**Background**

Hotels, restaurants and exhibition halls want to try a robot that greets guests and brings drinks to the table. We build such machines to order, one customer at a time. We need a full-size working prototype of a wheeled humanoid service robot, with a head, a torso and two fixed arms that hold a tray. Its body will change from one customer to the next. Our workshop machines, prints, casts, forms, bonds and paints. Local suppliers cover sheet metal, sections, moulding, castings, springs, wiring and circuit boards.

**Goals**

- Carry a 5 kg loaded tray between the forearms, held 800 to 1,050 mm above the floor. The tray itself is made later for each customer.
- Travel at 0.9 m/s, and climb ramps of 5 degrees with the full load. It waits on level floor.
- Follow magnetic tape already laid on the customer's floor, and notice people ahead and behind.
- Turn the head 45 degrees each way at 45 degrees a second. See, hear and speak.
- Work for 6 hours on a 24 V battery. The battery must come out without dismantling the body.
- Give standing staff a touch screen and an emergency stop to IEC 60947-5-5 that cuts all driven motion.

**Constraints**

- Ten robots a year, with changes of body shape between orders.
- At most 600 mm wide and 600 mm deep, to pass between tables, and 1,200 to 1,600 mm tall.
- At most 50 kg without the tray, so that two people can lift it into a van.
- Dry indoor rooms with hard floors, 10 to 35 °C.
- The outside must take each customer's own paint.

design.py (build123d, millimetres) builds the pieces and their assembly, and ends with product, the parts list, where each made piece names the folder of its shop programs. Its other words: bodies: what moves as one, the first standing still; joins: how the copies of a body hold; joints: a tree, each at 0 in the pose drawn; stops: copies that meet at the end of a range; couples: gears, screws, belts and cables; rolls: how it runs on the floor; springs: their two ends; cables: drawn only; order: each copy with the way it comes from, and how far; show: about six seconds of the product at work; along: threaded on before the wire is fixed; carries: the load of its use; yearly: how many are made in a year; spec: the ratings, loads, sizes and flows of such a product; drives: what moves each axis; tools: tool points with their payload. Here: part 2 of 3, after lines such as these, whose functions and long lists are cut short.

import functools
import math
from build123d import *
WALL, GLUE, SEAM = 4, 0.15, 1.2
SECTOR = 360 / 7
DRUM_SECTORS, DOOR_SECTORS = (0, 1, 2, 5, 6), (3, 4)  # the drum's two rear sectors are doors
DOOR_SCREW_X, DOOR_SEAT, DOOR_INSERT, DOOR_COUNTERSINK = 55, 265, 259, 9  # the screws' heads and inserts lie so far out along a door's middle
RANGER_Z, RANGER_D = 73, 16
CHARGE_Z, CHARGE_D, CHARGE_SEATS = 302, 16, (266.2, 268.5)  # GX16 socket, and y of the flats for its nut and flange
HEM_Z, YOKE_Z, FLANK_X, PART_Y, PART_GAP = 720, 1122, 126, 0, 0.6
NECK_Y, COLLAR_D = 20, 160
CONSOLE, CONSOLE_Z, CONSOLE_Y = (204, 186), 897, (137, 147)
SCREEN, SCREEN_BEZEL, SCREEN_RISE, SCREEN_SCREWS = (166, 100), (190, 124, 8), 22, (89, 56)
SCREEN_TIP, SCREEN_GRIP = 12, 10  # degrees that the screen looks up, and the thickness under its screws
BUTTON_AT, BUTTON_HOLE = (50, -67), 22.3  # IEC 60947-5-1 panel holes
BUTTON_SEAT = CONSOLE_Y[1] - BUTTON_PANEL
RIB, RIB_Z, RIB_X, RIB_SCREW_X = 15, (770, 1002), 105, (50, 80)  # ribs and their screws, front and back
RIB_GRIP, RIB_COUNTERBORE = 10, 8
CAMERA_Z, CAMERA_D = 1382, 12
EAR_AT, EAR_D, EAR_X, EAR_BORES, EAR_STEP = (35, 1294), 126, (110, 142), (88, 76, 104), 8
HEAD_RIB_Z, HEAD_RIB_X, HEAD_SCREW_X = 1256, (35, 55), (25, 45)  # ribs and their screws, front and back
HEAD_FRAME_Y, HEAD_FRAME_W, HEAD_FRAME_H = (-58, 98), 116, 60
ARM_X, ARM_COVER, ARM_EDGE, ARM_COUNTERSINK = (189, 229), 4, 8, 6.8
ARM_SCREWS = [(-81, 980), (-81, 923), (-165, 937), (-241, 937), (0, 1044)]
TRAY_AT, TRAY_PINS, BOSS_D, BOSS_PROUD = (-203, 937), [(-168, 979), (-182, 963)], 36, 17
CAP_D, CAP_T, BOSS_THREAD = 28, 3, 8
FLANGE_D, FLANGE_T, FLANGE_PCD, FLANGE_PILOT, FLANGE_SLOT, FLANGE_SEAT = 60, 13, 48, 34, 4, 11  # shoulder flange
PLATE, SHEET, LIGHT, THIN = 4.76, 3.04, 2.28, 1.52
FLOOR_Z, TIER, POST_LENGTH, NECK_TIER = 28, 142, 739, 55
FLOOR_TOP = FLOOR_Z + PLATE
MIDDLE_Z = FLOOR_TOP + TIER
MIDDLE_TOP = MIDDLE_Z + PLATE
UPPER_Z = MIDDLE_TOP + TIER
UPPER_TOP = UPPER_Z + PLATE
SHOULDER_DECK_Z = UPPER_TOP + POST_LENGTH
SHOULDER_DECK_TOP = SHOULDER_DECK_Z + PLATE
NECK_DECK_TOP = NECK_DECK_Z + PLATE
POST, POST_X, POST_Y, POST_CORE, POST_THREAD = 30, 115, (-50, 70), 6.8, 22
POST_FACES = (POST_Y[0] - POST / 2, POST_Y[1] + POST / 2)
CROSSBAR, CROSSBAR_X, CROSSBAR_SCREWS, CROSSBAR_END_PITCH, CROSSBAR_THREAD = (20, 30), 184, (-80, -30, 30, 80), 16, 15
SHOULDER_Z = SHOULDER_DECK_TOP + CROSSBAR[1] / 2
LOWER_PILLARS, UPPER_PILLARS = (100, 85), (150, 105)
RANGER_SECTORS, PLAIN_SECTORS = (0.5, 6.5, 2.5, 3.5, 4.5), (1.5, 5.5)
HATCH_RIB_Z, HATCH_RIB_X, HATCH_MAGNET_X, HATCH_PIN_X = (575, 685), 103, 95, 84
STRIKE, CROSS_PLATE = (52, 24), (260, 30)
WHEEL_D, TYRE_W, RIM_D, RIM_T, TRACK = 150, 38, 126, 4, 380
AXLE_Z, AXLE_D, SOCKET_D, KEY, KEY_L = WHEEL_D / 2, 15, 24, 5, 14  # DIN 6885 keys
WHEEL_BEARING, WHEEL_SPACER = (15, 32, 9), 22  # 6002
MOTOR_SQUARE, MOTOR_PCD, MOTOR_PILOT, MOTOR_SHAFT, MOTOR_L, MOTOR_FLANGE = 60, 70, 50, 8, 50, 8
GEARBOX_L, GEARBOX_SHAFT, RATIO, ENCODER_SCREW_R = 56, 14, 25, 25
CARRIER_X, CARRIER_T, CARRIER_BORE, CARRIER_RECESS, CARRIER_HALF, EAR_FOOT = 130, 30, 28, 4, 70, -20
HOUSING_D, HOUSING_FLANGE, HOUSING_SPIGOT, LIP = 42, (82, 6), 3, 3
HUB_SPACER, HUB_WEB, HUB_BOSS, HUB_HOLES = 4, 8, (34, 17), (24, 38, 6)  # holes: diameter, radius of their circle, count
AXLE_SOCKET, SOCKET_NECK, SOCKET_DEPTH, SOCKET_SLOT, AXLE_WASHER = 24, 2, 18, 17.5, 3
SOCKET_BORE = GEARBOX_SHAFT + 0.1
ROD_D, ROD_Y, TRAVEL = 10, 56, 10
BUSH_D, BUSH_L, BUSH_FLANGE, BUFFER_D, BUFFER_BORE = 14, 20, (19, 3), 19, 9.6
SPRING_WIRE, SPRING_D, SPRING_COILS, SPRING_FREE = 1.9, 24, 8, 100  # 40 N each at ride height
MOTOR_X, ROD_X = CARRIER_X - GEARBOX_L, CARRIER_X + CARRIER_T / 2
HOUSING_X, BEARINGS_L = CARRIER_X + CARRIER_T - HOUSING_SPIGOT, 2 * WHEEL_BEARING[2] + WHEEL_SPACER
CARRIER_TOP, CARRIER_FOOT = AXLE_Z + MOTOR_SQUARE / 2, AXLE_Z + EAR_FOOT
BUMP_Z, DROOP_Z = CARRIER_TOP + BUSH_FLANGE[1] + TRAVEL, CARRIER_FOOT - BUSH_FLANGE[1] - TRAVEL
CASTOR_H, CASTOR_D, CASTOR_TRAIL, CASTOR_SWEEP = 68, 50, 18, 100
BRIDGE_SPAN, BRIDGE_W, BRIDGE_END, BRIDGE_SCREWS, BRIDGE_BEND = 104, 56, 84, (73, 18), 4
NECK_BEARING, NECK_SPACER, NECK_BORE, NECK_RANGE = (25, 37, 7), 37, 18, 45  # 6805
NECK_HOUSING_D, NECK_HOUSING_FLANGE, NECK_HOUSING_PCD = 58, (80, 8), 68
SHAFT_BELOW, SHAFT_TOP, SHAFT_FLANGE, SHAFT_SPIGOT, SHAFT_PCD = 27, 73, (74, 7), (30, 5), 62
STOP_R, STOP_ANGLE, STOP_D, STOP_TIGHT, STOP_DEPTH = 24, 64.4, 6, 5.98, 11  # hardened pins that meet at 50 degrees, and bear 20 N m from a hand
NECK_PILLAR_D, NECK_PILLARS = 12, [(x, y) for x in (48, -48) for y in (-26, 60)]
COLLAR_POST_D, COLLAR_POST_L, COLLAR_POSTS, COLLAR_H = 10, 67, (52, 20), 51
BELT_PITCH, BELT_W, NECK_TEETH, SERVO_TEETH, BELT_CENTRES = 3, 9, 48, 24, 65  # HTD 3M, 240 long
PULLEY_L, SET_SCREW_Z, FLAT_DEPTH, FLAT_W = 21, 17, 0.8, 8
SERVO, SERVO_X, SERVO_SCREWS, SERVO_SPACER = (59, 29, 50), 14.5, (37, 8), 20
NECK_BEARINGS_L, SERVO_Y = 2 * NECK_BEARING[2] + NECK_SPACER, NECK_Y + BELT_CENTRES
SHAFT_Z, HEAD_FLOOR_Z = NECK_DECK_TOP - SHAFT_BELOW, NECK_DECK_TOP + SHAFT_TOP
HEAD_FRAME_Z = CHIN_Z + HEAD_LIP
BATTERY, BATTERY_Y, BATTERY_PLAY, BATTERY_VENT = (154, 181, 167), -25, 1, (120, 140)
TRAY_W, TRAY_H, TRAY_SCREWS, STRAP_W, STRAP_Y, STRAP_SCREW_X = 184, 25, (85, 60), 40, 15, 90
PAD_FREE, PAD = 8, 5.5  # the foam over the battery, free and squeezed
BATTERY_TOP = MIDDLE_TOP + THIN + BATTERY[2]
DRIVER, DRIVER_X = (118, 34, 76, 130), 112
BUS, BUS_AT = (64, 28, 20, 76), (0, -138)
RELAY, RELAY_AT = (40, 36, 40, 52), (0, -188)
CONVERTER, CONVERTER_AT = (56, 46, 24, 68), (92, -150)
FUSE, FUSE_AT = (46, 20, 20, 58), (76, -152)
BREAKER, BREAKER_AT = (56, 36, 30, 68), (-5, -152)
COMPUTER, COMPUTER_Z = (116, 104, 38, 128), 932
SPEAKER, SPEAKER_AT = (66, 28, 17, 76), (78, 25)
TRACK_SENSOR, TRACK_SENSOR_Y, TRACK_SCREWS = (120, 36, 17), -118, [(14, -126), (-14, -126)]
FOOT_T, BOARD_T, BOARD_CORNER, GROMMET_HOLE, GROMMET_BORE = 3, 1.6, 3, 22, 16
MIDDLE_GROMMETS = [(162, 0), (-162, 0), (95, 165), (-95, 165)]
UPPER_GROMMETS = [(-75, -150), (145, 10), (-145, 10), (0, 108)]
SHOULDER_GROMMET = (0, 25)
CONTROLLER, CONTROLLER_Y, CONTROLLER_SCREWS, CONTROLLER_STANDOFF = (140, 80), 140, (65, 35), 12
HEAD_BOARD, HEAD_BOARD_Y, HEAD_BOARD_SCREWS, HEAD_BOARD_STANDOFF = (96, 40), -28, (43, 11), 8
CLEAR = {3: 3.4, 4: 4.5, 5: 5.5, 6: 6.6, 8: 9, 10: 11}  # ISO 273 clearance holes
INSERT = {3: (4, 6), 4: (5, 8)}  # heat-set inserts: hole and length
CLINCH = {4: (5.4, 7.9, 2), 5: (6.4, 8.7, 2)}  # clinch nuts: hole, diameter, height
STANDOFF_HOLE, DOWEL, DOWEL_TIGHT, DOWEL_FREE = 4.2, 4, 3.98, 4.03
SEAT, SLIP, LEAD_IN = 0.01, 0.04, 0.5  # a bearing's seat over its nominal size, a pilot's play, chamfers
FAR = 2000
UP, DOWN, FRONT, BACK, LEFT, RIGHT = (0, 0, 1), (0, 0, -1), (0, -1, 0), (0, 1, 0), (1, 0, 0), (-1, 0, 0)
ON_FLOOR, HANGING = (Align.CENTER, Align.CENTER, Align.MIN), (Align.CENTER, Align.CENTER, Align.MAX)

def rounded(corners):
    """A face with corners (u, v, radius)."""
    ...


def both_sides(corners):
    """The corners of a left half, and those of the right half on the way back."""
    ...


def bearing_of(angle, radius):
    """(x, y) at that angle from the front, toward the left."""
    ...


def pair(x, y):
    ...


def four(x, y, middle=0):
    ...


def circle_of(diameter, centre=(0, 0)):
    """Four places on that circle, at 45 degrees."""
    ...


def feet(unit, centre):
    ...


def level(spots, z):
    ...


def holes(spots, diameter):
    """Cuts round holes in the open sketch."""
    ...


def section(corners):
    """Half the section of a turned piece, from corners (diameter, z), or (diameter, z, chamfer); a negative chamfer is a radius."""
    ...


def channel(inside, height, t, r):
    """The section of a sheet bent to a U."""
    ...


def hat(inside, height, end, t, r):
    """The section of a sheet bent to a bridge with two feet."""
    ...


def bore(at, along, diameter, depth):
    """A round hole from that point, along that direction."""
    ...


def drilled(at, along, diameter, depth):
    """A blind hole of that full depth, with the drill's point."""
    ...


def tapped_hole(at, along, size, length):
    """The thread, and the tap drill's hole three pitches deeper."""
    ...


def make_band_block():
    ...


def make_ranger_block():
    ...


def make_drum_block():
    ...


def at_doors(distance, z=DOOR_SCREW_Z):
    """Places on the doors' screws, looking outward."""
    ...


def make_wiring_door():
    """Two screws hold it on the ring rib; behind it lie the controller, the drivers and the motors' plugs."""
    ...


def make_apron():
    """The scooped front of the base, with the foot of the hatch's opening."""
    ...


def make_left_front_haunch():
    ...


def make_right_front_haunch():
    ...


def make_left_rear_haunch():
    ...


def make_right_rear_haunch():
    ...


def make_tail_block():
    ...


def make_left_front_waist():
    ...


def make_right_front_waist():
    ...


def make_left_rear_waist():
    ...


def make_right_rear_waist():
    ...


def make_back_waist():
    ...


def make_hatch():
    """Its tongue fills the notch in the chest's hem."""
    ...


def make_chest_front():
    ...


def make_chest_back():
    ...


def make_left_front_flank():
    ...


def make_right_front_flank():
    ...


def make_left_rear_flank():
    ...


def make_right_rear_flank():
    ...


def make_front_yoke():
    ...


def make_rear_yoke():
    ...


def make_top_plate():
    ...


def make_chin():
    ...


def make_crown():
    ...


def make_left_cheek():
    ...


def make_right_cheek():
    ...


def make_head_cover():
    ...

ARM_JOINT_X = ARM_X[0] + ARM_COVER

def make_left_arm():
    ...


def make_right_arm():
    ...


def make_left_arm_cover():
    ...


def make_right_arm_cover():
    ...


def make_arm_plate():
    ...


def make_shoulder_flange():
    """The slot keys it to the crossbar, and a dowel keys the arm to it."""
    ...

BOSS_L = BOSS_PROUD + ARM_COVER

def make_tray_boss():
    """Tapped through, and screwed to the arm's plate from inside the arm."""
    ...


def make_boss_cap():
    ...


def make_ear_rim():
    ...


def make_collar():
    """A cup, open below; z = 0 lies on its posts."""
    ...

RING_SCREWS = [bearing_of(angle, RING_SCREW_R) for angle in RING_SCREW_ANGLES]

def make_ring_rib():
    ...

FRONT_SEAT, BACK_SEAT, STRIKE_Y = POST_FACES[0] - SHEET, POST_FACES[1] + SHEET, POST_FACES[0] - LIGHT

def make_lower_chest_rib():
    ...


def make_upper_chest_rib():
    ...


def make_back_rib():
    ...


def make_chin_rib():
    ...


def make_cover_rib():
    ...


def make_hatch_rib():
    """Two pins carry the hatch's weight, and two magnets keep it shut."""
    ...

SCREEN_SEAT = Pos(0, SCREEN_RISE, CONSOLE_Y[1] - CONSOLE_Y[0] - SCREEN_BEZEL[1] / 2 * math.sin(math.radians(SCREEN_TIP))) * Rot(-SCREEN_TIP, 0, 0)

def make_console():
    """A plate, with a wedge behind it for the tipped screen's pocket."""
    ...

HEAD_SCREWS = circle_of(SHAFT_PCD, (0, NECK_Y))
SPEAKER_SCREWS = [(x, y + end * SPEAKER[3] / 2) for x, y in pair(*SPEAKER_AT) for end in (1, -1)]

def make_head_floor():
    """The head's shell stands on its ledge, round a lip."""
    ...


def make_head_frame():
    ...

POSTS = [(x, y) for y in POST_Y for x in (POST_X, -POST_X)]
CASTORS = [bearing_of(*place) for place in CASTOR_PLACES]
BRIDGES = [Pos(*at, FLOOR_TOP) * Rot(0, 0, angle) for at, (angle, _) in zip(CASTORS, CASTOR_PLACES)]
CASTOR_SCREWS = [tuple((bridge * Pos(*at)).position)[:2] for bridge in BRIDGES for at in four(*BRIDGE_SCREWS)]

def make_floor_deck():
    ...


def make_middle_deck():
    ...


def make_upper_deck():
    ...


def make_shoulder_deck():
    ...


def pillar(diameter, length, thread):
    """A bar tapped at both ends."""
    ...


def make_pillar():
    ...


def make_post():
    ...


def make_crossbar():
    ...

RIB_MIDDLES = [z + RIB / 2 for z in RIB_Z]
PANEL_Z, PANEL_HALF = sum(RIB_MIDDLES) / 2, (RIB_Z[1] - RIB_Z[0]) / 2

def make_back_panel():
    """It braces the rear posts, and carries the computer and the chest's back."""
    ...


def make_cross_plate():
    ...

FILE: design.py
def make_hatch_strike():
    """The origin is its screw."""
    with BuildPart() as strike:
        with BuildSketch():
            with Locations((12 - STRIKE[0] / 2, 0)):
                RectangleRounded(*STRIKE, 4)
            holes([(0, 0)], CLEAR[5])
            holes([(HATCH_PIN_X - POST_X, 0)], DOWEL + 0.3)
        extrude(amount=LIGHT)
    return strike.part


def make_castor_bridge():
    with BuildPart() as bridge:
        extrude(Plane.XZ * hat(BRIDGE_SPAN, CASTOR_H - FLOOR_TOP, BRIDGE_END, SHEET, BRIDGE_BEND), BRIDGE_W / 2, both=True)
        Hole(10.3 / 2)
        with Locations(*four(*BRIDGE_SCREWS)):
            Hole(CLEAR[5] / 2)
    return bridge.part


def make_battery_tray():
    with BuildPart() as tray:
        extrude(Plane.YZ * channel(BATTERY[1] + 2 * BATTERY_PLAY, TRAY_H, THIN, THIN), TRAY_W / 2, both=True)
        with BuildSketch():
            RectangleRounded(*BATTERY_VENT, 15)
        extrude(amount=THIN, mode=Mode.SUBTRACT)
        with Locations(*four(*TRAY_SCREWS)):
            Hole(CLEAR[4] / 2)
    return tray.part


def make_battery_strap():
    with BuildPart() as strap:
        extrude(Plane.XZ * hat(BATTERY[0] + 2 * BATTERY_PLAY, BATTERY_TOP + PAD - UPPER_TOP, STRAP_SCREW_X + 9, THIN, THIN), STRAP_W / 2, both=True)
        with Locations(*pair(STRAP_SCREW_X, 0)):
            Hole(CLEAR[5] / 2)
    return strap.part


# ======== Wheel unit and suspension. The pieces on the axle have their z outward along it.


def carrier_outline():
    half = MOTOR_SQUARE / 2
    return rounded(both_sides([(CARRIER_HALF, half, 3), (CARRIER_HALF, EAR_FOOT, 3), (half + 12, EAR_FOOT, 8), (half + 3, -half, 3)]))


def make_wheel_carrier():
    """The gearbox is piloted on its inner face and the bearing housing on its outer; its ears slide on the rods."""
    with BuildPart() as carrier:
        extrude(carrier_outline(), CARRIER_T, dir=UP)
        Hole(CARRIER_BORE / 2)
        with Locations(*circle_of(MOTOR_PCD)):
            Hole(CLEAR[5] / 2)
        add(bore((0, 0, 0), UP, MOTOR_PILOT, CARRIER_RECESS), mode=Mode.SUBTRACT)
        add(bore((0, 0, CARRIER_T), DOWN, HOUSING_D, HOUSING_SPIGOT), mode=Mode.SUBTRACT)
        chamfer([e for e in carrier.edges().filter_by(GeomType.CIRCLE) if e.radius > 20 and abs(e.center().Z - CARRIER_T / 2) > CARRIER_T / 2 - 0.01], LEAD_IN)
        for x, z in pair(ROD_Y, CARRIER_T / 2):
            add(bore((x, MOTOR_SQUARE / 2, z), FRONT, BUSH_D, FAR), mode=Mode.SUBTRACT)
    return carrier.part


def make_bearing_housing():
    """Both seats are one bore; the carrier closes it."""
    seat, spigot, (flange, thick), end = WHEEL_BEARING[1] + SEAT, HOUSING_D - SLIP, HOUSING_FLANGE, BEARINGS_L + LIP
    with BuildPart() as housing:
        revolve(section([(seat, 0, LEAD_IN), (spigot, 0, LEAD_IN), (spigot, HOUSING_SPIGOT), (flange, HOUSING_SPIGOT, LEAD_IN), (flange, HOUSING_SPIGOT + thick, LEAD_IN),
                         (HOUSING_D, HOUSING_SPIGOT + thick, -2), (HOUSING_D, end, 1), (CARRIER_BORE, end, LEAD_IN), (CARRIER_BORE, BEARINGS_L), (seat, BEARINGS_L)]), Axis.Z)
        with Locations(*circle_of(MOTOR_PCD)):
            Hole(CLEAR[5] / 2)
    return housing.part


AXLE_END = BEARINGS_L + HUB_SPACER + HUB_BOSS[1] - 1  # short of the hub's face, so that the screw clamps the stack
KEY_Z, KEY_DEPTH = BEARINGS_L + HUB_SPACER + KEY_L / 2 + 0.5, 3


def make_axle():
    """z = 0 is the shoulder for the inner bearing. A slot in its socket takes the gearbox's key; the socket's play spares the gearbox's bearings."""
    seat, nose, step, floor = AXLE_D + SEAT, AXLE_D - 0.03, BEARINGS_L + 1, SOCKET_DEPTH - AXLE_SOCKET
    with BuildPart() as axle:
        revolve(section([(SOCKET_BORE, -AXLE_SOCKET, LEAD_IN), (SOCKET_D, -AXLE_SOCKET, LEAD_IN), (SOCKET_D, -SOCKET_NECK, LEAD_IN), (20, -SOCKET_NECK), (20, 0),
                         (seat, 0), (seat, step), (nose, step + 0.5), (nose, AXLE_END, LEAD_IN), (0, AXLE_END), (0, floor), (SOCKET_BORE, floor)]), Axis.Z)
        add(tapped_hole((0, 0, AXLE_END), DOWN, 6, 16), mode=Mode.SUBTRACT)
        with BuildSketch(Plane.YZ.offset(AXLE_D / 2 - KEY_DEPTH)):
            with Locations((0, KEY_Z)):
                SlotOverall(KEY_L, KEY, rotation=90)
        with BuildSketch(Plane.YZ.offset(GEARBOX_SHAFT / 2 - 1)):
            with Locations((0, -AXLE_SOCKET)):
                SlotOverall(2 * SOCKET_SLOT, KEY, rotation=90)
        extrude(amount=SOCKET_D, mode=Mode.SUBTRACT)
    return axle.part


def spacer(inside, outside, length):
    with BuildPart() as ring:
        revolve(section([(inside, 0, 0.3), (outside, 0, 0.3), (outside, length, 0.3), (inside, length, 0.3)]), Axis.Z)
    return ring.part


def make_axle_inner_spacer():
    return spacer(AXLE_D + 0.1, 20, WHEEL_SPACER)


def make_axle_outer_spacer():
    return spacer(CARRIER_BORE, WHEEL_BEARING[1] - 0.1, WHEEL_SPACER)


def make_hub_spacer():
    return spacer(AXLE_D + 0.1, 20, HUB_SPACER)


KEYWAY_TOP = AXLE_D / 2 + 2.3


def make_wheel_hub():
    """Dished, so that the tyre runs over the bearings; z = 0 is the inside of its web."""
    inner, rim, (boss, length), (hole, radius, count) = HUB_WEB - TYRE_W, RIM_D - 2 * RIM_T, HUB_BOSS, HUB_HOLES
    with BuildPart() as hub:
        revolve(section([(AXLE_D, 0, LEAD_IN), (rim, 0, -3), (rim, inner, LEAD_IN), (RIM_D, inner, 1), (RIM_D, HUB_WEB, 1), (boss, HUB_WEB, -3), (boss, length, 1),
                         (AXLE_D, length, LEAD_IN)]), Axis.Z)
        with Locations((KEYWAY_TOP / 2, 0)):
            Box(KEYWAY_TOP, KEY, FAR, mode=Mode.SUBTRACT)
        with PolarLocations(radius, count):
            Hole(hole / 2)
    return hub.part


def make_guide_rod():
    return pillar(ROD_D, TIER, 5)


def tube(inside, outside, length):
    with BuildPart() as piece:
        Cylinder(outside / 2, length, align=ON_FLOOR)
        Hole(inside / 2)
    return piece.part


def make_suspension_spring():
    return tube(SPRING_D - 2 * SPRING_WIRE, SPRING_D, MIDDLE_Z - CARRIER_TOP)


def make_bump_buffer():
    return tube(BUFFER_BORE, BUFFER_D, MIDDLE_Z - BUMP_Z)


def make_droop_buffer():
    return tube(BUFFER_BORE, BUFFER_D, DROOP_Z - FLOOR_TOP)


# ======== Neck

NECK_DOWELS = pair(NECK_HOUSING_PCD / 2, 0)
STOP_PINS = [bearing_of(side * STOP_ANGLE, STOP_R) for side in (1, -1)]
NECK_LIP_D, NECK_SHOULDER_D = 33, 28.5


def make_neck_pillar():
    return pillar(NECK_PILLAR_D, NECK_TIER, 5)


def make_collar_post():
    return pillar(COLLAR_POST_D, COLLAR_POST_L, 4)


def make_neck_deck():
    """The origin is the neck's axis."""
    with BuildPart() as deck:
        with BuildSketch():
            with Locations((0, -3)):
                RectangleRounded(124, 108, 10)
            holes([(0, 0)], NECK_LIP_D)
            holes([(x, y - NECK_Y) for x, y in NECK_PILLARS], CLEAR[5])
            holes(circle_of(NECK_HOUSING_PCD), CLEAR[5])
            holes(NECK_DOWELS, DOWEL_FREE)
            holes(four(*COLLAR_POSTS), CLEAR[4])
        extrude(amount=PLATE)
    return deck.part


def make_neck_housing():
    seat, (flange, thick), top = NECK_BEARING[1] + SEAT, NECK_HOUSING_FLANGE, NECK_BEARINGS_L + LIP
    with BuildPart() as housing:
        revolve(section([(seat, 0, LEAD_IN), (flange, 0, LEAD_IN), (flange, thick, LEAD_IN), (NECK_HOUSING_D, thick, -2), (NECK_HOUSING_D, top, LEAD_IN),
                         (NECK_LIP_D, top, LEAD_IN), (NECK_LIP_D, NECK_BEARINGS_L), (seat, NECK_BEARINGS_L)]), Axis.Z)
        with Locations(*circle_of(NECK_HOUSING_PCD)):
            Hole(5 / 2)
        with Locations(*NECK_DOWELS):
            Hole(DOWEL_TIGHT / 2)
        for at in level(STOP_PINS, top):
            add(drilled(at, DOWN, STOP_TIGHT, STOP_DEPTH), mode=Mode.SUBTRACT)
    return housing.part


def make_neck_shaft():
    """Hollow for the head's leads; z = 0 is the top of the neck deck. The pulley's set screw bears on a flat."""
    seat, nose, (flange, thick), (spigot, rise) = NECK_BEARING[0] + SEAT, NECK_BEARING[0] - 0.03, SHAFT_FLANGE, SHAFT_SPIGOT
    with BuildPart() as shaft:
        revolve(section([(NECK_BORE, -SHAFT_BELOW, 1), (nose, -SHAFT_BELOW, LEAD_IN), (nose, -1.5), (seat, -1), (seat, NECK_BEARINGS_L), (NECK_SHOULDER_D, NECK_BEARINGS_L),
                         (NECK_SHOULDER_D, SHAFT_TOP - thick, -2), (flange, SHAFT_TOP - thick, LEAD_IN), (flange, SHAFT_TOP, LEAD_IN), (spigot, SHAFT_TOP),
                         (spigot, SHAFT_TOP + rise, LEAD_IN), (NECK_BORE, SHAFT_TOP + rise, 1)]), Axis.Z)
        with Locations((NECK_BEARING[0] / 2, 0, SET_SCREW_Z - SHAFT_BELOW)):
            Box(2 * FLAT_DEPTH, FAR, FLAT_W, mode=Mode.SUBTRACT)
        with Locations(*circle_of(SHAFT_PCD)):
            Hole(4 / 2)
        with Locations((0, -STOP_R)):
            Hole(STOP_TIGHT / 2)
    return shaft.part


def make_neck_inner_spacer():
    return spacer(NECK_BEARING[0] + 0.1, NECK_SHOULDER_D, NECK_SPACER)


def make_neck_outer_spacer():
    return spacer(NECK_LIP_D, NECK_BEARING[1] - 0.1, NECK_SPACER)


def make_pulley_spacer():
    return spacer(NECK_BEARING[0] + 0.1, NECK_SHOULDER_D, SHAFT_BELOW - PULLEY_L)


# ======== Circuit boards


def board(size, screws):
    with BuildPart() as laminate:
        with BuildSketch():
            RectangleRounded(*size, BOARD_CORNER)
            holes(four(*screws), 3.2)
        extrude(amount=BOARD_T)
    return laminate.part


def make_controller_board():
    return board(CONTROLLER, CONTROLLER_SCREWS)


def make_head_board():
    return board(HEAD_BOARD, HEAD_BOARD_SCREWS)


# ======== Bought: standard parts. A screw's origin is under its head, and its shank points to -z.

KEYS = {3: (2.5, 2), 4: (3, 2.5), 5: (4, 3), 6: (5, 4), 8: (6, 5)}  # hexagon sockets of cap and button heads


def screw(size, length, head, top, key):
    with BuildPart() as part:
        revolve(section([(0, -length), (size, -length, 0.1 * size), *head, (0, top)]), Axis.Z)
        with BuildSketch(Plane.XY.offset(top)):
            RegularPolygon(key / 2, 6, major_radius=False)
        extrude(amount=-0.6 * key, mode=Mode.SUBTRACT)
    return part.part


@functools.cache
def make_cap_screw(size, length):  # ISO 4762
    head = {3: 5.5, 4: 7, 5: 8.5, 6: 10, 8: 13}[size]
    return screw(size, length, [(size, 0), (head, 0), (head, size, 0.1 * size)], size, KEYS[size][0])


@functools.cache
def make_button_screw(size, length):  # ISO 7380
    head, top = {3: 5.7, 4: 7.6, 5: 9.5, 6: 10.5}[size], 0.55 * size
    return screw(size, length, [(size, 0), (head, 0), (head, 0.15 * top), (0.85 * head, 0.55 * top), (0.5 * head, top)], top, KEYS[size][1])


@functools.cache
def make_countersunk_screw(size, length):  # ISO 10642; the origin is the top of its head
    return screw(size, length, [(size, -0.62 * size), (2.24 * size, 0)], 0, KEYS[size][1])


def make_tapping_screw():  # 2.9 x 9.5
    return screw(2.9, 9.5, [(2.9, 0), (5.5, 0), (5.5, 2.4, 0.9)], 2.4, 2)


def make_set_screw(length):  # ISO 4026 M4
    return screw(4, length, [(4, 0)], 0, 2)


@functools.cache
def make_nut(size, across, height):
    with BuildPart() as nut:
        with BuildSketch():
            RegularPolygon(across / 2, 6, major_radius=False)
            holes([(0, 0)], size)
        extrude(amount=height)
    return nut.part


def make_castor_nut():  # ISO 7040 M10, with a nylon insert
    with BuildPart() as nut:
        add(make_nut(10, 16, 8.4))
        revolve(section([(10, 8.4), (15, 8.4), (12.8, 11.4), (10, 11.4)]), Axis.Z)
    return nut.part


@functools.cache
def make_dowel(length, diameter=DOWEL):  # ISO 2338, or ISO 8734 where hardened
    with BuildPart() as dowel:
        revolve(section([(0, 0), (diameter, 0, 0.1 * diameter), (diameter, length, 0.1 * diameter), (0, length)]), Axis.Z)
    return dowel.part


@functools.cache
def make_insert(size):
    diameter, length = INSERT[size]
    with BuildPart() as insert:
        revolve(section([(size, 0), (size, -length), (diameter, -length), (diameter, 0)]), Axis.Z)
    return insert.part


@functools.cache
def make_clinch_nut(size):
    shank, diameter, height = CLINCH[size]
    with BuildPart() as nut:
        revolve(section([(size, -0.9), (shank, -0.9), (shank, 0), (diameter, 0), (diameter, height), (size, height)]), Axis.Z)
    return nut.part


@functools.cache
def make_standoff(length):
    return tube(3, STANDOFF_HOLE, length)


def make_magnet():
    with BuildPart() as magnet:
        revolve(section([(0, 0), (10, 0, 0.15), (10, 3, 0.15), (0, 3)]), Axis.Z)
    return magnet.part


def make_axle_washer():  # DIN 6340
    return tube(6.4, 17, AXLE_WASHER)


def make_key():
    with BuildPart() as key:
        with BuildSketch():
            SlotOverall(KEY_L - 0.2, KEY - 0.02)
        extrude(amount=KEY)
    return key.part


def race(bearing):
    return bearing[0] + 0.32 * (bearing[1] - bearing[0])


@functools.cache
def make_inner_ring(bearing):
    return tube(bearing[0], round(race(bearing), 1), bearing[2])


@functools.cache
def make_outer_ring(bearing):
    return tube(round(race(bearing), 1) + 0.5, bearing[1], bearing[2])


def make_bush():
    """z = 0 is under its flange."""
    inside, outside, (flange, thick) = ROD_D + 0.05, BUSH_D + 0.03, BUSH_FLANGE
    with BuildPart() as bush:
        revolve(section([(inside, thick, 0.3), (inside, thick - BUSH_L, 0.3), (outside, thick - BUSH_L, LEAD_IN), (outside, 0), (flange, 0), (flange, thick)]), Axis.Z)
    return bush.part


def make_slot_nut():
    """z = 0 is the post's face, and the slot runs along y."""
    with BuildPart() as nut:
        extrude(Plane.XZ * rounded(both_sides([(3.9, -0.5, 0), (3.9, -2.2, 0), (7.8, -2.2, 0), (7.8, -4.8, 0), (5.2, -7.2, 0)])), 7, both=True)
        Hole(5 / 2)
    return nut.part


def make_grommet():
    """z = 0 is the top of its deck."""
    lip = GROMMET_HOLE + 5
    with BuildPart() as grommet:
        revolve(section([(GROMMET_BORE, 2, 0.8), (lip, 2, 1), (lip, 0), (GROMMET_HOLE, 0), (GROMMET_HOLE, -PLATE), (GROMMET_HOLE + 1.6, -PLATE),
                         (GROMMET_HOLE - 1, -PLATE - 3), (GROMMET_BORE, -PLATE - 3, 0.8)]), Axis.Z)
    return grommet.part


def make_cable_bush():
    """z = 0 is under its flange."""
    inside, outside = NECK_BORE - 1.6, NECK_BORE - 0.1
    with BuildPart() as bush:
        revolve(section([(inside, 1, -0.8), (inside, -8), (outside, -8, 0.3), (outside, 0), (NECK_BORE + 4, 0), (NECK_BORE + 4, 1)]), Axis.Z)
    return bush.part


def make_battery_pad():
    with BuildPart() as pad:
        Box(BATTERY[0] - 14, STRAP_W - 10, PAD_FREE, align=HANGING)
    return pad.part


# ======== Bought: drives


def make_tyre():
    with BuildPart() as tyre:
        revolve(section([(RIM_D, 0), (WHEEL_D, 0, -5), (WHEEL_D, TYRE_W, -5), (RIM_D, TYRE_W)]), Axis.Z)
    return tyre.part


MOTOR_SOCKET, ENCODER_L, ENCODER_D = (-29, 37), 18, 42  # z and top of the socket for the phases


def make_motor_stator():
    """z = 0 is the face of its flange."""
    with BuildPart() as motor:
        Cylinder(MOTOR_SQUARE / 2 - 1, MOTOR_L, align=HANGING)
        with BuildSketch():
            RectangleRounded(MOTOR_SQUARE, MOTOR_SQUARE, 4)
            holes(circle_of(MOTOR_PCD), CLEAR[4])
        extrude(amount=-MOTOR_FLANGE)
        Cylinder((MOTOR_PILOT - SLIP) / 2, 3, align=ON_FLOOR)
        with Locations((0, MOTOR_SOCKET[1] - 6, MOTOR_SOCKET[0])):
            Box(18, 12, 16)
        Hole(MOTOR_SHAFT / 2 + 0.03)
        add(bore((0, 0, -MOTOR_FLANGE), DOWN, 31, MOTOR_L - 2 * MOTOR_FLANGE), mode=Mode.SUBTRACT)
        for x, y in pair(ENCODER_SCREW_R, 0):
            add(bore((x, y, -MOTOR_L), UP, 3, 7), mode=Mode.SUBTRACT)
    return motor.part


def make_motor_rotor():
    tail, back, front = -MOTOR_L - 14, MOTOR_FLANGE + 0.2 - MOTOR_L, -MOTOR_FLANGE - 0.2
    with BuildPart() as rotor:
        revolve(section([(0, tail), (MOTOR_SHAFT, tail, LEAD_IN), (MOTOR_SHAFT, back), (30, back), (30, front), (MOTOR_SHAFT, front), (MOTOR_SHAFT, 24, LEAD_IN), (0, 24)]), Axis.Z)
        with Locations((MOTOR_SHAFT / 2, 0, 16)):
            Box(2, MOTOR_SHAFT, 22, mode=Mode.SUBTRACT)
    return rotor.part


def make_encoder_case():
    """z = 0 lies on the motor's tail."""
    with BuildPart() as encoder:
        Cylinder(ENCODER_D / 2, ENCODER_L, align=HANGING)
        with BuildSketch():
            SlotCenterToCenter(2 * ENCODER_SCREW_R, 8)
            holes(pair(ENCODER_SCREW_R, 0), CLEAR[3])
        extrude(amount=-FOOT_T)
        with Locations((0, ENCODER_D / 2, -ENCODER_L / 2)):
            Box(16, 8, 9)
        add(bore((0, 0, 0), DOWN, 12.1, ENCODER_L - 2), mode=Mode.SUBTRACT)
        add(bore((0, 0, -7), DOWN, 34, 3), mode=Mode.SUBTRACT)
    return encoder.part


def make_encoder_disc():
    inside = MOTOR_SHAFT - 0.02  # its plastic hub is pushed onto the shaft
    with BuildPart() as disc:
        revolve(section([(inside, -2, 0.3), (12, -2), (12, -8), (32, -8), (32, -9), (12, -9), (12, -13), (inside, -13)]), Axis.Z)
    return disc.part


def make_gearbox_case():
    """z = 0 is its face toward the motor."""
    with BuildPart() as case:
        Cylinder(MOTOR_SQUARE / 2 - 0.5, GEARBOX_L, align=ON_FLOOR)
        for z, thread in ((0, 4), (GEARBOX_L - 14, 5)):
            with BuildSketch(Plane.XY.offset(z)):
                RectangleRounded(MOTOR_SQUARE, MOTOR_SQUARE, 4)
                holes(circle_of(MOTOR_PCD), thread)
            extrude(amount=14)
        Cylinder((MOTOR_PILOT - SLIP) / 2, GEARBOX_L + 3, align=ON_FLOOR)
        Hole(17.06 / 2)
        add(bore((0, 0, 0), UP, MOTOR_PILOT, 3.5), mode=Mode.SUBTRACT)
        add(bore((0, 0, 8), UP, 44, GEARBOX_L - 16), mode=Mode.SUBTRACT)
    return case.part


def make_gearbox_input():
    """The sun gear's hub, with a flat in its bore."""
    with BuildPart() as sun:
        revolve(section([(0, 5.5), (17, 5.5), (17, 8.2), (26, 8.2), (26, 27), (0, 27)]), Axis.Z)
        with BuildSketch():
            Circle(MOTOR_SHAFT / 2 + 0.01)
            with Locations((MOTOR_SHAFT / 2, 0)):
                Rectangle(1.98, MOTOR_SHAFT, mode=Mode.SUBTRACT)
        extrude(amount=25, mode=Mode.SUBTRACT)
    return sun.part


def make_gearbox_output():
    """The planet carrier, with its shaft and key."""
    shaft, shoulder, end = GEARBOX_SHAFT - 0.02, GEARBOX_L + 2.5, GEARBOX_L + 20.5
    with BuildPart() as output:
        revolve(section([(0, 27.4), (42, 27.4), (42, GEARBOX_L - 8.2), (17, GEARBOX_L - 8.2), (17, shoulder), (shaft, shoulder), (shaft, end, LEAD_IN), (0, end)]), Axis.Z)
        with BuildSketch(Plane.YZ):
            with Locations((0, end - 8.5)):
                SlotOverall(KEY_L, KEY - 0.04, rotation=90)
        extrude(amount=GEARBOX_SHAFT / 2 + 2.3)
    return output.part


def make_castor_stem():
    with BuildPart() as stem:
        revolve(section([(0, 53), (16, 53), (16, 55.9), (10, 55.9), (10, 62), (40, 62), (40, CASTOR_H, 2), (10, CASTOR_H), (10, CASTOR_H + 17, 1), (0, CASTOR_H + 17)]), Axis.Z)
    return stem.part


def make_castor_fork():
    """The wheel trails toward +y."""
    axle = (CASTOR_TRAIL, CASTOR_D / 2)
    with BuildPart() as fork:
        add(bore((0, 0, 56), UP, 42, 5.9))
        for x in (11, -13.5):
            extrude(Plane.YZ.offset(x) * rounded([(-14, 57, 0), (16, 57, 0), (axle[0] + 9, axle[1] - 8, 6), (axle[0] - 5, axle[1] - 8, 6)]), 2.5, dir=LEFT)
        add(bore((-15, *axle), LEFT, 8, 30))
        add(bore((0, 0, 55), UP, 10.1, 8), mode=Mode.SUBTRACT)
    return fork.part


def make_castor_wheel():
    with BuildPart() as wheel:
        revolve(section([(8.1, -10.8), (16, -10.8), (16, -10), (CASTOR_D, -10, -4), (CASTOR_D, 10, -4), (16, 10), (16, 10.8), (8.1, 10.8)]), Axis.Z)
    return wheel.part


def pulley_radius(teeth):
    return teeth * BELT_PITCH / math.pi / 2 - 0.38


def pulley(teeth, inside, hub):
    radius, face = pulley_radius(teeth), BELT_W + 2
    with BuildPart() as wheel:
        with BuildSketch():
            Circle(radius)
            with PolarLocations(radius - 0.35, teeth):
                Circle(0.9, mode=Mode.SUBTRACT)
        extrude(amount=face + 2)
        for z in (0, face + 1):
            add(bore((0, 0, z), UP, 2 * radius + 5, 1))
        Cylinder(hub / 2, PULLEY_L, align=ON_FLOOR)
        Hole(inside / 2)
        add(bore((0, 0, SET_SCREW_Z), LEFT, 4, hub), mode=Mode.SUBTRACT)
    return wheel.part


def make_neck_pulley():
    return pulley(NECK_TEETH, NECK_BEARING[0], 38)


def make_servo_pulley():
    return pulley(SERVO_TEETH, MOTOR_SHAFT, 20)


def make_neck_belt():
    """The origin is the neck's axis."""
    big, small = pulley_radius(NECK_TEETH), pulley_radius(SERVO_TEETH)
    sine = (big - small) / BELT_CENTRES
    with BuildPart() as belt:
        for more, mode in ((1.2, Mode.ADD), (0, Mode.SUBTRACT)):
            a, b = (((r + more) * math.sqrt(1 - sine ** 2), y + (r + more) * sine) for r, y in ((big, 0), (small, BELT_CENTRES)))
            with BuildSketch():
                with BuildLine():
                    Line(a, b)
                    ThreePointArc(b, (0, BELT_CENTRES + small + more), (-b[0], b[1]))
                    Line((-b[0], b[1]), (-a[0], a[1]))
                    ThreePointArc((-a[0], a[1]), (0, -big - more), a)
                make_face()
            extrude(amount=BELT_W, dir=UP, mode=mode)
    return belt.part


SERVO_TOP = 11


def make_neck_servo():
    """z = 0 is under its ears, and the origin lies on its output."""
    with BuildPart() as servo:
        with BuildSketch(Plane.XY.offset(SERVO_TOP)):
            with Locations((SERVO_X, 0)):
                RectangleRounded(*SERVO[:2], 3)
        extrude(amount=-SERVO[2])
        with BuildSketch():
            with Locations((SERVO_X, 0)):
                RectangleRounded(2 * SERVO_SCREWS[0] + 9, SERVO[1], 3)
                holes(four(*SERVO_SCREWS), CLEAR[3])
        extrude(amount=FOOT_T)
        add(bore((0, 0, SERVO_TOP), DOWN, MOTOR_SHAFT + 0.04, 6), mode=Mode.SUBTRACT)
        add(bore((0, 0, SERVO_TOP - 6), DOWN, 22, 6), mode=Mode.SUBTRACT)
    return servo.part


def make_servo_output():
    shaft, top = MOTOR_SHAFT - 0.02, SERVO_TOP + PULLEY_L + 1.5
    with BuildPart() as output:
        revolve(section([(0, SERVO_TOP - 11.8), (21, SERVO_TOP - 11.8), (21, SERVO_TOP - 6.2), (shaft, SERVO_TOP - 6.2), (shaft, top, LEAD_IN), (0, top)]), Axis.Z)
        with Locations((MOTOR_SHAFT / 2, 0, top)):
            Box(2 * FLAT_DEPTH, MOTOR_SHAFT, 18, mode=Mode.SUBTRACT)
    return output.part


# ======== Bought: electrics


def cased(unit, size=4):
    """A case on z = 0, with a foot at each end."""
    length, width, height, pitch = unit
    with BuildPart() as case:
        with BuildSketch():
            RectangleRounded(length, width, 3)
        extrude(amount=height)
        with BuildSketch():
            RectangleRounded(pitch + 10, min(width, 30), 4)
            holes(feet(unit, (0, 0)), CLEAR[size])
        extrude(amount=FOOT_T)
    return case.part


def sockets(spots, z, size):
    """Sinks a socket at each place of the open part's top."""
    with Locations(*level(spots, z)):
        Box(*size, 1, align=HANGING, mode=Mode.SUBTRACT)


BATTERY_SOCKET, CHARGE_INLET = (-30, 16), (40, 75)  # y and height of the main socket; x and y of the charging inlet


def make_battery():
    top = BATTERY[2]
    with BuildPart() as battery:
        with BuildSketch():
            RectangleRounded(*BATTERY[:2], 6)
        extrude(amount=top)
        chamfer(battery.edges().group_by(Axis.Z)[0], 2)
        with Locations((0, BATTERY_SOCKET[0], top)):
            Box(40, 30, BATTERY_SOCKET[1], align=ON_FLOOR)  # main socket
        with Locations((0, BATTERY_SOCKET[0] - 15, top + BATTERY_SOCKET[1] / 2)):
            Box(30, 36, 10, mode=Mode.SUBTRACT)
        with Locations((*CHARGE_INLET, top)):
            Box(20, 16, BATTERY_SOCKET[1], align=ON_FLOOR)
        with Locations(*[(x, -20, top - 28) for x in (BATTERY[0] / 2, -BATTERY[0] / 2)]):
            Box(16, 80, 22, mode=Mode.SUBTRACT)  # grips
    return battery.part


def make_battery_plug():
    """The origin is the socket's mouth."""
    with BuildPart() as plug:
        Box(36, 22, 14, align=(Align.CENTER, Align.MAX, Align.CENTER))
        Box(29.9, 34, 9.9)
    return plug.part


def make_driver():
    """Its sockets for the motor and the encoder look toward -y."""
    with BuildPart() as driver:
        add(cased(DRIVER))
        with Locations(*[(0, DRIVER[1] / 2, z) for z in range(12, DRIVER[2] - 4, 8)]):
            Box(DRIVER[0], 12, 4, mode=Mode.SUBTRACT)  # fins
        with Locations(*[(x, -DRIVER[1] / 2, DRIVER[2] - 20) for x in (-9, 9)]):
            Box(15, 10, 12)
        with Locations(*level([(0, 8), (0, -8)], DRIVER[2])):
            Box(20, 11, 10)
    return driver.part


BUS_COLUMNS, BUS_ROW = (-25, -15, -5, 5, 15, 25), 7  # a pair of columns each: 0 V, battery, drives; a live outlet of the rear row has its own 0 V pin


def make_bus_block():
    with BuildPart() as bus:
        add(cased(BUS))
        sockets([(x, y) for x in BUS_COLUMNS for y in (BUS_ROW, -BUS_ROW)], BUS[2], (8, 9))
    return bus.part


def make_relay():
    with BuildPart() as relay:
        add(cased(RELAY))
        sockets([*pair(11, 6), (0, -10)], RELAY[2], (9, 9))
    return relay.part


@functools.cache
def make_converter():
    with BuildPart() as converter:
        add(cased(CONVERTER))
        sockets([(-19, 0), (19, 10), (19, -10)], CONVERTER[2], (9, 12))
        with Locations(*level([(x, 0) for x in (-9, -3, 3, 9)], CONVERTER[2])):
            Box(3, CONVERTER[1], 12, mode=Mode.SUBTRACT)  # fins
    return converter.part


def make_fuse_holder():
    with BuildPart() as fuse:
        add(cased(FUSE))
        sockets(pair(17, 0), FUSE[2], (8, 10))
    return fuse.part


def make_breaker():
    with BuildPart() as breaker:
        add(cased(BREAKER))
        sockets(pair(20, 0), BREAKER[2], (9, 12))
        with Locations((0, 0, BREAKER[2])):
            Box(16, 22, 12)  # its rocker
    return breaker.part


def make_computer():
    with BuildPart() as computer:
        add(cased(COMPUTER))
        with Locations(*level([(x, 0) for x in range(-48, 49, 8)], COMPUTER[2])):
            Box(4, COMPUTER[1], 16, mode=Mode.SUBTRACT)  # fins
        with Locations(*[(x, side * COMPUTER[1] / 2, 18) for x in (-40, -15, 15, 40) for side in (1, -1)]):
            Box(14, 2, 8, mode=Mode.SUBTRACT)  # ports
    return computer.part


SCREEN_DEPTH = 24


def make_screen():
    """z = 0 lies on the console."""
    with BuildPart() as screen:
        with BuildSketch():
            RectangleRounded(*SCREEN_BEZEL[:2], 6)
        extrude(amount=SCREEN_BEZEL[2])
        with BuildSketch():
            RectangleRounded(*SCREEN, 6)
        extrude(amount=-SCREEN_DEPTH)
        with Locations((0, 0, SCREEN_BEZEL[2])):
            Box(154, 86, 2, mode=Mode.SUBTRACT)
        for at in four(*SCREEN_SCREWS):
            add(bore((*at, 0), UP, 3, 7), mode=Mode.SUBTRACT)
    return screen.part


BUTTON_L = 40


def make_stop_button():
    with BuildPart() as button:
        revolve(section([(0, -BUTTON_L), (19, -BUTTON_L), (19, -22), (22, -22), (22, 0), (29, 0), (29, 7, 1), (18, 7), (18, 13), (40, 13, 1), (40, 23, -6), (0, 23)]), Axis.Z)
    return button.part


def make_power_button():
    with BuildPart() as button:
        revolve(section([(0, -BUTTON_L), (19, -BUTTON_L), (19, -22), (22, -22), (22, 0), (26, 0), (26, 2.5, 1.5), (17, 2.5), (17, 1.5), (0, 1.5)]), Axis.Z)
    return button.part


def make_charge_socket():
    with BuildPart() as socket:
        revolve(section([(0, -14), (12, -14), (12, -9), (CHARGE_D, -9), (CHARGE_D, 0), (19, 0), (19, 1.5), (CHARGE_D, 1.5), (CHARGE_D, 6, LEAD_IN), (12.5, 6), (12.5, -3), (0, -3)]), Axis.Z)
    return socket.part


RANGER_FACE, RANGER_L, RANGER_SOCKET = 262, 27, (-19, 14)  # the radius of its face; z and top of its socket

def make_ranger():
    """z = 0 is its face."""
    with BuildPart() as ranger:
        revolve(section([(0, -RANGER_L), (22, -RANGER_L, 1), (22, -5), (RANGER_D - 0.2, -5), (RANGER_D - 0.2, 0, LEAD_IN), (0, 0)]), Axis.Z)
        with Locations((0, RANGER_SOCKET[1] - 3, RANGER_SOCKET[0])):
            Box(10, 6, 8)
    return ranger.part


def make_track_sensor():
    """z = 0 lies under the floor deck."""
    with BuildPart() as sensor:
        with BuildSketch(Plane.XY.offset(-2)):
            RectangleRounded(*TRACK_SENSOR[:2], 4)
        extrude(amount=2 - TRACK_SENSOR[2])
        Box(44, TRACK_SENSOR[1], 2, align=HANGING)
        add(bore((0, 8, 0), UP, 12, 10))
        for x, y in TRACK_SCREWS:
            add(bore((x, y - TRACK_SENSOR_Y, 0), DOWN, 4, 9), mode=Mode.SUBTRACT)
    return sensor.part


CAMERA_FACE, CAMERA_L = -99, 26


def make_camera():
    with BuildPart() as camera:
        revolve(section([(0, -CAMERA_L), (CAMERA_D - 0.2, -CAMERA_L, LEAD_IN), (CAMERA_D - 0.2, 0, LEAD_IN), (8, 0), (5, -1.5), (0, -1.5)]), Axis.Z)
    return camera.part


def make_speaker():
    with BuildPart() as speaker:
        add(cased(SPEAKER, 3))
        with BuildSketch(Plane.XY.offset(SPEAKER[2])):
            with Locations((5, 0)):
                SlotOverall(44, 21)
        extrude(amount=-2, taper=45, mode=Mode.SUBTRACT)
    return speaker.part


# ======== Places

SIDES = (Rot(0, 0, 0), Rot(0, 0, 180))  # left, right
NECK, SERVO_SEAT = Pos(0, NECK_Y, NECK_DECK_TOP), Pos(0, SERVO_Y, SHOULDER_DECK_TOP + SERVO_SPACER)
CONTROLLER_Z, HEAD_BOARD_Z = MIDDLE_Z + CONTROLLER_STANDOFF, HEAD_FRAME_Z + HEAD_BOARD_STANDOFF
HATCH_MIDDLES, HEAD_RIB_MIDDLE = [z + RIB / 2 for z in HATCH_RIB_Z], HEAD_RIB_Z + RIB / 2
PLUG_AT = (0, BATTERY_Y + BATTERY_SOCKET[0] - 15, BATTERY_TOP + BATTERY_SOCKET[1] / 2)
COLLAR_Z, BUTTON_Z = NECK_DECK_TOP + COLLAR_POST_L, CONSOLE_Z + BUTTON_AT[1]


def facing(way, spots):
    """Places whose z points that way, and whose y is up where it can be."""
    return [Plane(at, x_dir=Vector(UP).cross(Vector(way)) if way[2] == 0 else LEFT, z_dir=way).location for at in spots]


def lying(spots, z):
    return facing(UP, level(spots, z))


def hanging(spots, z):
    return facing(DOWN, level(spots, z))


def across(x, y, heights):
    """The left and the right spot at each height."""
    return [(side * x, y, z) for z in heights for side in (1, -1)]


def on_axles(x, spots=((0, 0),), way=LEFT):
    return [side * place for side in SIDES for place in facing(way, [(x, y, AXLE_Z + z) for y, z in spots])]


def on_arms(x, spots, outward=True):
    return [Plane((side * x, y, z), x_dir=BACK, z_dir=(side if outward else -side, 0, 0)).location for side in (1, -1) for y, z in spots]


def on_rods(z, way=UP):
    return [side * place for side in SIDES for place in facing(way, [(ROD_X, y, z) for y in (ROD_Y, -ROD_Y)])]


SHOULDER = [(PART_Y, SHOULDER_Z)]
FLANGE_X = ARM_JOINT_X - FLANGE_T
SCREEN_PLACE = facing(BACK, [(0, CONSOLE_Y[0], CONSOLE_Z)])[0] * SCREEN_SEAT
SCREEN_OUT = (0, math.cos(math.radians(SCREEN_TIP)), math.sin(math.radians(SCREEN_TIP)))
POST_NUTS = [*facing(FRONT, across(POST_X, POST_FACES[0], HATCH_MIDDLES + RIB_MIDDLES)), *facing(BACK, across(POST_X, POST_FACES[1], RIB_MIDDLES))]


if __name__ == "__main__":
    assembly = Compound(children=[
        *[Rot(0, 0, SECTOR * k) * make_ranger_block() for k in RANGER_SECTORS],  # Ranger block
        *[Rot(0, 0, SECTOR * k) * make_band_block() for k in PLAIN_SECTORS],  # Band block
        *[Rot(0, 0, SECTOR * k) * make_drum_block() for k in DRUM_SECTORS],  # Drum block
        *[Rot(0, 0, SECTOR * k) * make_wiring_door() for k in DOOR_SECTORS],  # Wiring door
        *[place * make_insert(4) for place in at_doors(DOOR_INSERT)],  # Door insert
        *[place * make_countersunk_screw(4, 12) for place in at_doors(DOOR_SEAT)],  # Door screw
        Location() * make_apron(),  # Apron-1
        Location() * make_left_front_haunch(),  # Left front haunch-1
        Location() * make_right_front_haunch(),  # Right front haunch-1
        Location() * make_left_rear_haunch(),  # Left rear haunch-1
        Location() * make_right_rear_haunch(),  # Right rear haunch-1
        Location() * make_tail_block(),  # Tail block-1
        Location() * make_left_front_waist(),  # Left front waist-1
        Location() * make_right_front_waist(),  # Right front waist-1
        Location() * make_left_rear_waist(),  # Left rear waist-1
        Location() * make_right_rear_waist(),  # Right rear waist-1
        Location() * make_back_waist(),  # Back waist-1
        Pos(0, 0, MIDDLE_TOP) * make_ring_rib(),  # Ring rib-1
        *[place * make_insert(4) for place in hanging(RING_SCREWS, MIDDLE_TOP)],  # Ring insert
        *[place * make_cap_screw(4, 12) for place in hanging(RING_SCREWS, MIDDLE_Z)],  # Ring screw
        *[Rot(0, 0, SECTOR * k) * facing(FRONT, [(0, -RANGER_FACE, RANGER_Z)])[0] * make_ranger() for k in RANGER_SECTORS],  # Ranger
        *[place * make_charge_socket() for place in facing(BACK, [(0, CHARGE_SEATS[1], CHARGE_Z)])],  # Charge socket
        *[place * make_nut(CHARGE_D, 19, 3) for place in facing(FRONT, [(0, CHARGE_SEATS[0], CHARGE_Z)])],  # Socket nut

        Location() * make_hatch(),  # Hatch-1
        *[Pos(0, 0, z) * make_hatch_rib() for z in HATCH_RIB_Z],  # Hatch rib
        *[place * make_magnet() for place in facing(FRONT, across(HATCH_MAGNET_X, STRIKE_Y, HATCH_MIDDLES))],  # Magnet
        *[place * make_dowel(16) for place in facing(BACK, across(HATCH_PIN_X, STRIKE_Y - 10, HATCH_MIDDLES))],  # Hatch pin
        *[place * Rot(0, 0, 180 * k) * make_hatch_strike() for k, place in enumerate(POST_NUTS[:4])],  # Hatch strike
        *[place * make_button_screw(5, 10) for place in facing(FRONT, across(POST_X, STRIKE_Y, HATCH_MIDDLES))],  # Strike screw

        Location() * make_chest_front(),  # Chest front-1
        Location() * make_left_front_flank(),  # Left front flank-1
        Location() * make_right_front_flank(),  # Right front flank-1
        Location() * make_front_yoke(),  # Front yoke-1
        Pos(0, 0, RIB_Z[0]) * make_lower_chest_rib(),  # Lower chest rib-1
        Pos(0, 0, RIB_Z[1]) * make_upper_chest_rib(),  # Upper chest rib-1
        *[place * make_insert(4) for place in facing(BACK, across(RIB_SCREW_X[0], FRONT_SEAT, RIB_MIDDLES))],  # Chest insert
        *[place * make_cap_screw(4, 10) for place in facing(BACK, across(RIB_SCREW_X[0], POST_FACES[0], RIB_MIDDLES))],  # Chest front screw
        Location() * make_chest_back(),  # Chest back-1
        Location() * make_left_rear_flank(),  # Left rear flank-1
        Location() * make_right_rear_flank(),  # Right rear flank-1
        Location() * make_rear_yoke(),  # Rear yoke-1
        *[Pos(0, 0, z) * make_back_rib() for z in RIB_Z],  # Back rib
        *[place * make_cap_screw(4, 16) for place in facing(BACK, across(RIB_SCREW_X[1], BACK_SEAT + RIB_GRIP, RIB_MIDDLES))],  # Chest back screw
        *[place * make_console() for place in facing(BACK, [(0, CONSOLE_Y[0], CONSOLE_Z)])],  # Console
        SCREEN_PLACE * make_screen(),  # Screen-1
        *[SCREEN_PLACE * Pos(x, y, -SCREEN_GRIP) * Rot(180, 0, 0) * make_button_screw(3, 16) for x, y in four(*SCREEN_SCREWS)],  # Screen screw
        *[place * make_stop_button() for place in facing(BACK, [(-BUTTON_AT[0], CONSOLE_Y[1], BUTTON_Z)])],  # Stop button
        *[place * make_power_button() for place in facing(BACK, [(BUTTON_AT[0], CONSOLE_Y[1], BUTTON_Z)])],  # Power button
        *[place * make_nut(22, 27, 4) for place in facing(FRONT, across(BUTTON_AT[0], BUTTON_SEAT, [BUTTON_Z]))],  # Button nut
        Location() * make_top_plate(),  # Top plate-1
        Pos(0, NECK_Y, COLLAR_Z) * make_collar(),  # Collar-1
        *[place * make_countersunk_screw(4, 12) for place in lying(four(*COLLAR_POSTS, NECK_Y), COLLAR_Z + WALL)],  # Collar screw

        Location() * make_chin(),  # Chin-1
        Location() * make_crown(),  # Crown-1
        Location() * make_left_cheek(),  # Left cheek-1
        Location() * make_right_cheek(),  # Right cheek-1
        Location() * make_head_cover(),  # Head cover-1
        *[place * make_ear_rim() for place in on_arms(EAR_X[0], [EAR_AT])],  # Ear rim
        Pos(0, 0, HEAD_RIB_Z) * make_chin_rib(),  # Chin rib-1
        Pos(0, 0, HEAD_RIB_Z) * make_cover_rib(),  # Cover rib-1
        *[place * make_insert(4) for place in facing(BACK, across(HEAD_SCREW_X[0], HEAD_FRAME_Y[0], [HEAD_RIB_MIDDLE]))],  # Chin insert
        *[place * make_cap_screw(4, 10) for place in facing(BACK, across(HEAD_SCREW_X[0], HEAD_FRAME_Y[0] + LIGHT, [HEAD_RIB_MIDDLE]))],  # Chin screw
        *[place * make_clinch_nut(4) for place in facing(FRONT, across(HEAD_SCREW_X[1], HEAD_FRAME_Y[1] - LIGHT, [HEAD_RIB_MIDDLE]))],  # Cover nut
        *[place * make_cap_screw(4, 16) for place in facing(BACK, across(HEAD_SCREW_X[1], HEAD_FRAME_Y[1] + RIB_GRIP, [HEAD_RIB_MIDDLE]))],  # Cover screw
        *[place * make_camera() for place in facing(FRONT, [(0, CAMERA_FACE, CAMERA_Z)])],  # Camera
        Pos(0, 0, HEAD_FLOOR_Z) * make_head_floor(),  # Head floor-1
        Pos(0, 0, HEAD_FRAME_Z) * make_head_frame(),  # Head frame-1
        *[place * make_cap_screw(4, 20) for place in lying(HEAD_SCREWS, HEAD_FRAME_Z + LIGHT)],  # Head screw
        *[place * make_standoff(HEAD_BOARD_STANDOFF) for place in lying(four(*HEAD_BOARD_SCREWS, HEAD_BOARD_Y), HEAD_FRAME_Z)],  # Head standoff
        Pos(0, HEAD_BOARD_Y, HEAD_BOARD_Z) * make_head_board(),  # Head board-1
        *[place * make_button_screw(3, 6) for place in lying(four(*HEAD_BOARD_SCREWS, HEAD_BOARD_Y), HEAD_BOARD_Z + BOARD_T)],  # Head board screw
        *[place * Rot(0, 0, 90) * make_speaker() for place in lying(pair(*SPEAKER_AT), HEAD_FRAME_Z)],  # Speaker
        *[place * make_tapping_screw() for place in lying(SPEAKER_SCREWS, HEAD_FRAME_Z + FOOT_T)],  # Speaker screw

        Location() * make_left_arm(),  # Left arm-1
        Location() * make_right_arm(),  # Right arm-1
        Location() * make_left_arm_cover(),  # Left arm cover-1
        Location() * make_right_arm_cover(),  # Right arm cover-1
        *[place * make_arm_plate() for place in facing(LEFT, [(ARM_JOINT_X, 0, 0), (-ARM_JOINT_X - PLATE, 0, 0)])],  # Arm plate
        *[place * make_insert(3) for place in on_arms(ARM_JOINT_X + PLATE, ARM_SCREWS, False)],  # Arm insert
        *[place * make_countersunk_screw(3, 16) for place in on_arms(ARM_X[0], ARM_SCREWS, False)],  # Arm screw
        *[place * make_shoulder_flange() for place in on_arms(FLANGE_X, SHOULDER)],  # Shoulder flange
        *[place * make_cap_screw(6, 20) for place in on_arms(FLANGE_X + FLANGE_SEAT, [(PART_Y, SHOULDER_Z + k * CROSSBAR_END_PITCH / 2) for k in (1, -1)])],  # Flange screw
        *[place * make_dowel(12) for place in on_arms(ARM_JOINT_X - 7, [(PART_Y + FLANGE_PCD / 2, SHOULDER_Z)])],  # Shoulder dowel
        *[place * make_cap_screw(5, 16) for place in on_arms(ARM_JOINT_X + PLATE, circle_of(FLANGE_PCD, *SHOULDER))],  # Shoulder screw
        *[place * make_tray_boss() for place in on_arms(ARM_JOINT_X, [TRAY_AT], False)],  # Tray boss
        *[place * make_cap_screw(BOSS_THREAD, 16) for place in on_arms(ARM_JOINT_X + PLATE, [TRAY_AT])],  # Boss screw
        *[place * make_boss_cap() for place in on_arms(ARM_JOINT_X - BOSS_L + CAP_T, [TRAY_AT], False)],  # Boss cap

        Pos(0, 0, FLOOR_Z) * make_floor_deck(),  # Floor deck-1
        Pos(0, 0, MIDDLE_Z) * make_middle_deck(),  # Middle deck-1
        Pos(0, 0, UPPER_Z) * make_upper_deck(),  # Upper deck-1
        Pos(0, 0, SHOULDER_DECK_Z) * make_shoulder_deck(),  # Shoulder deck-1
        *[place * make_pillar() for place in lying(four(*LOWER_PILLARS), FLOOR_TOP) + lying(four(*UPPER_PILLARS), MIDDLE_TOP)],  # Pillar
        *[place * make_button_screw(6, 16) for place in hanging(four(*LOWER_PILLARS), FLOOR_Z) + hanging(four(*UPPER_PILLARS), MIDDLE_Z)],  # Pillar screw
        *[place * make_button_screw(6, 16) for place in lying(four(*LOWER_PILLARS), MIDDLE_TOP) + lying(four(*UPPER_PILLARS), UPPER_TOP)],  # Pillar screw
        *[place * make_post() for place in lying(POSTS, UPPER_TOP)],  # Post
        *[place * make_cap_screw(8, 20) for place in hanging(POSTS, UPPER_Z) + lying(POSTS, SHOULDER_DECK_TOP)],  # Post screw
        *[place * make_slot_nut() for place in POST_NUTS],  # Slot nut
        *[place * make_cross_plate() for place in facing(FRONT, [(0, POST_FACES[0], z) for z in RIB_MIDDLES])],  # Cross plate
        *[place * make_back_panel() for place in facing(BACK, [(0, POST_FACES[1], PANEL_Z)])],  # Back panel
        *[place * Pos(0, 0, SHEET) * make_button_screw(5, 10) for place in POST_NUTS[4:]],  # Plate screw
        *[place * make_clinch_nut(4) for place in facing(FRONT, across(RIB_SCREW_X[1], POST_FACES[1], RIB_MIDDLES))],  # Panel nut
        Pos(0, PART_Y, SHOULDER_Z) * make_crossbar(),  # Crossbar-1
        *[place * make_button_screw(6, 16) for place in hanging([(x, PART_Y) for x in CROSSBAR_SCREWS], SHOULDER_DECK_Z)],  # Crossbar screw
        *[place * make_grommet() for place in lying(MIDDLE_GROMMETS, MIDDLE_TOP) + lying(UPPER_GROMMETS, UPPER_TOP) + lying([SHOULDER_GROMMET], SHOULDER_DECK_TOP)],  # Grommet

        *[place * make_castor_bridge() for place in BRIDGES],  # Castor bridge
        *[place * make_button_screw(5, 8) for place in lying(CASTOR_SCREWS, FLOOR_TOP + SHEET)],  # Bridge screw
        *[place * make_castor_stem() for place in lying(CASTORS, 0)],  # Castor stem
        *[place * make_castor_fork() for place in lying(CASTORS, 0)],  # Castor fork
        *[place * make_castor_wheel() for place in facing(LEFT, [(x, y + CASTOR_TRAIL, CASTOR_D / 2) for x, y in CASTORS])],  # Castor wheel
        *[place * make_castor_nut() for place in lying(CASTORS, CASTOR_H + SHEET)],  # Castor nut

        *[place * make_guide_rod() for place in on_rods(FLOOR_TOP)],  # Guide rod
        *[place * make_button_screw(5, 16) for place in on_rods(FLOOR_Z, DOWN) + on_rods(MIDDLE_TOP)],  # Rod screw
        *[place * make_droop_buffer() for place in on_rods(FLOOR_TOP)],  # Droop buffer
        *[place * make_bump_buffer() for place in on_rods(BUMP_Z)],  # Bump buffer
        *[place * make_suspension_spring() for place in on_rods(CARRIER_TOP)],  # Suspension spring
        *[place * make_bush() for place in on_rods(CARRIER_TOP)],  # Upper bush
        *[place * make_bush() for place in on_rods(CARRIER_FOOT, DOWN)],  # Lower bush
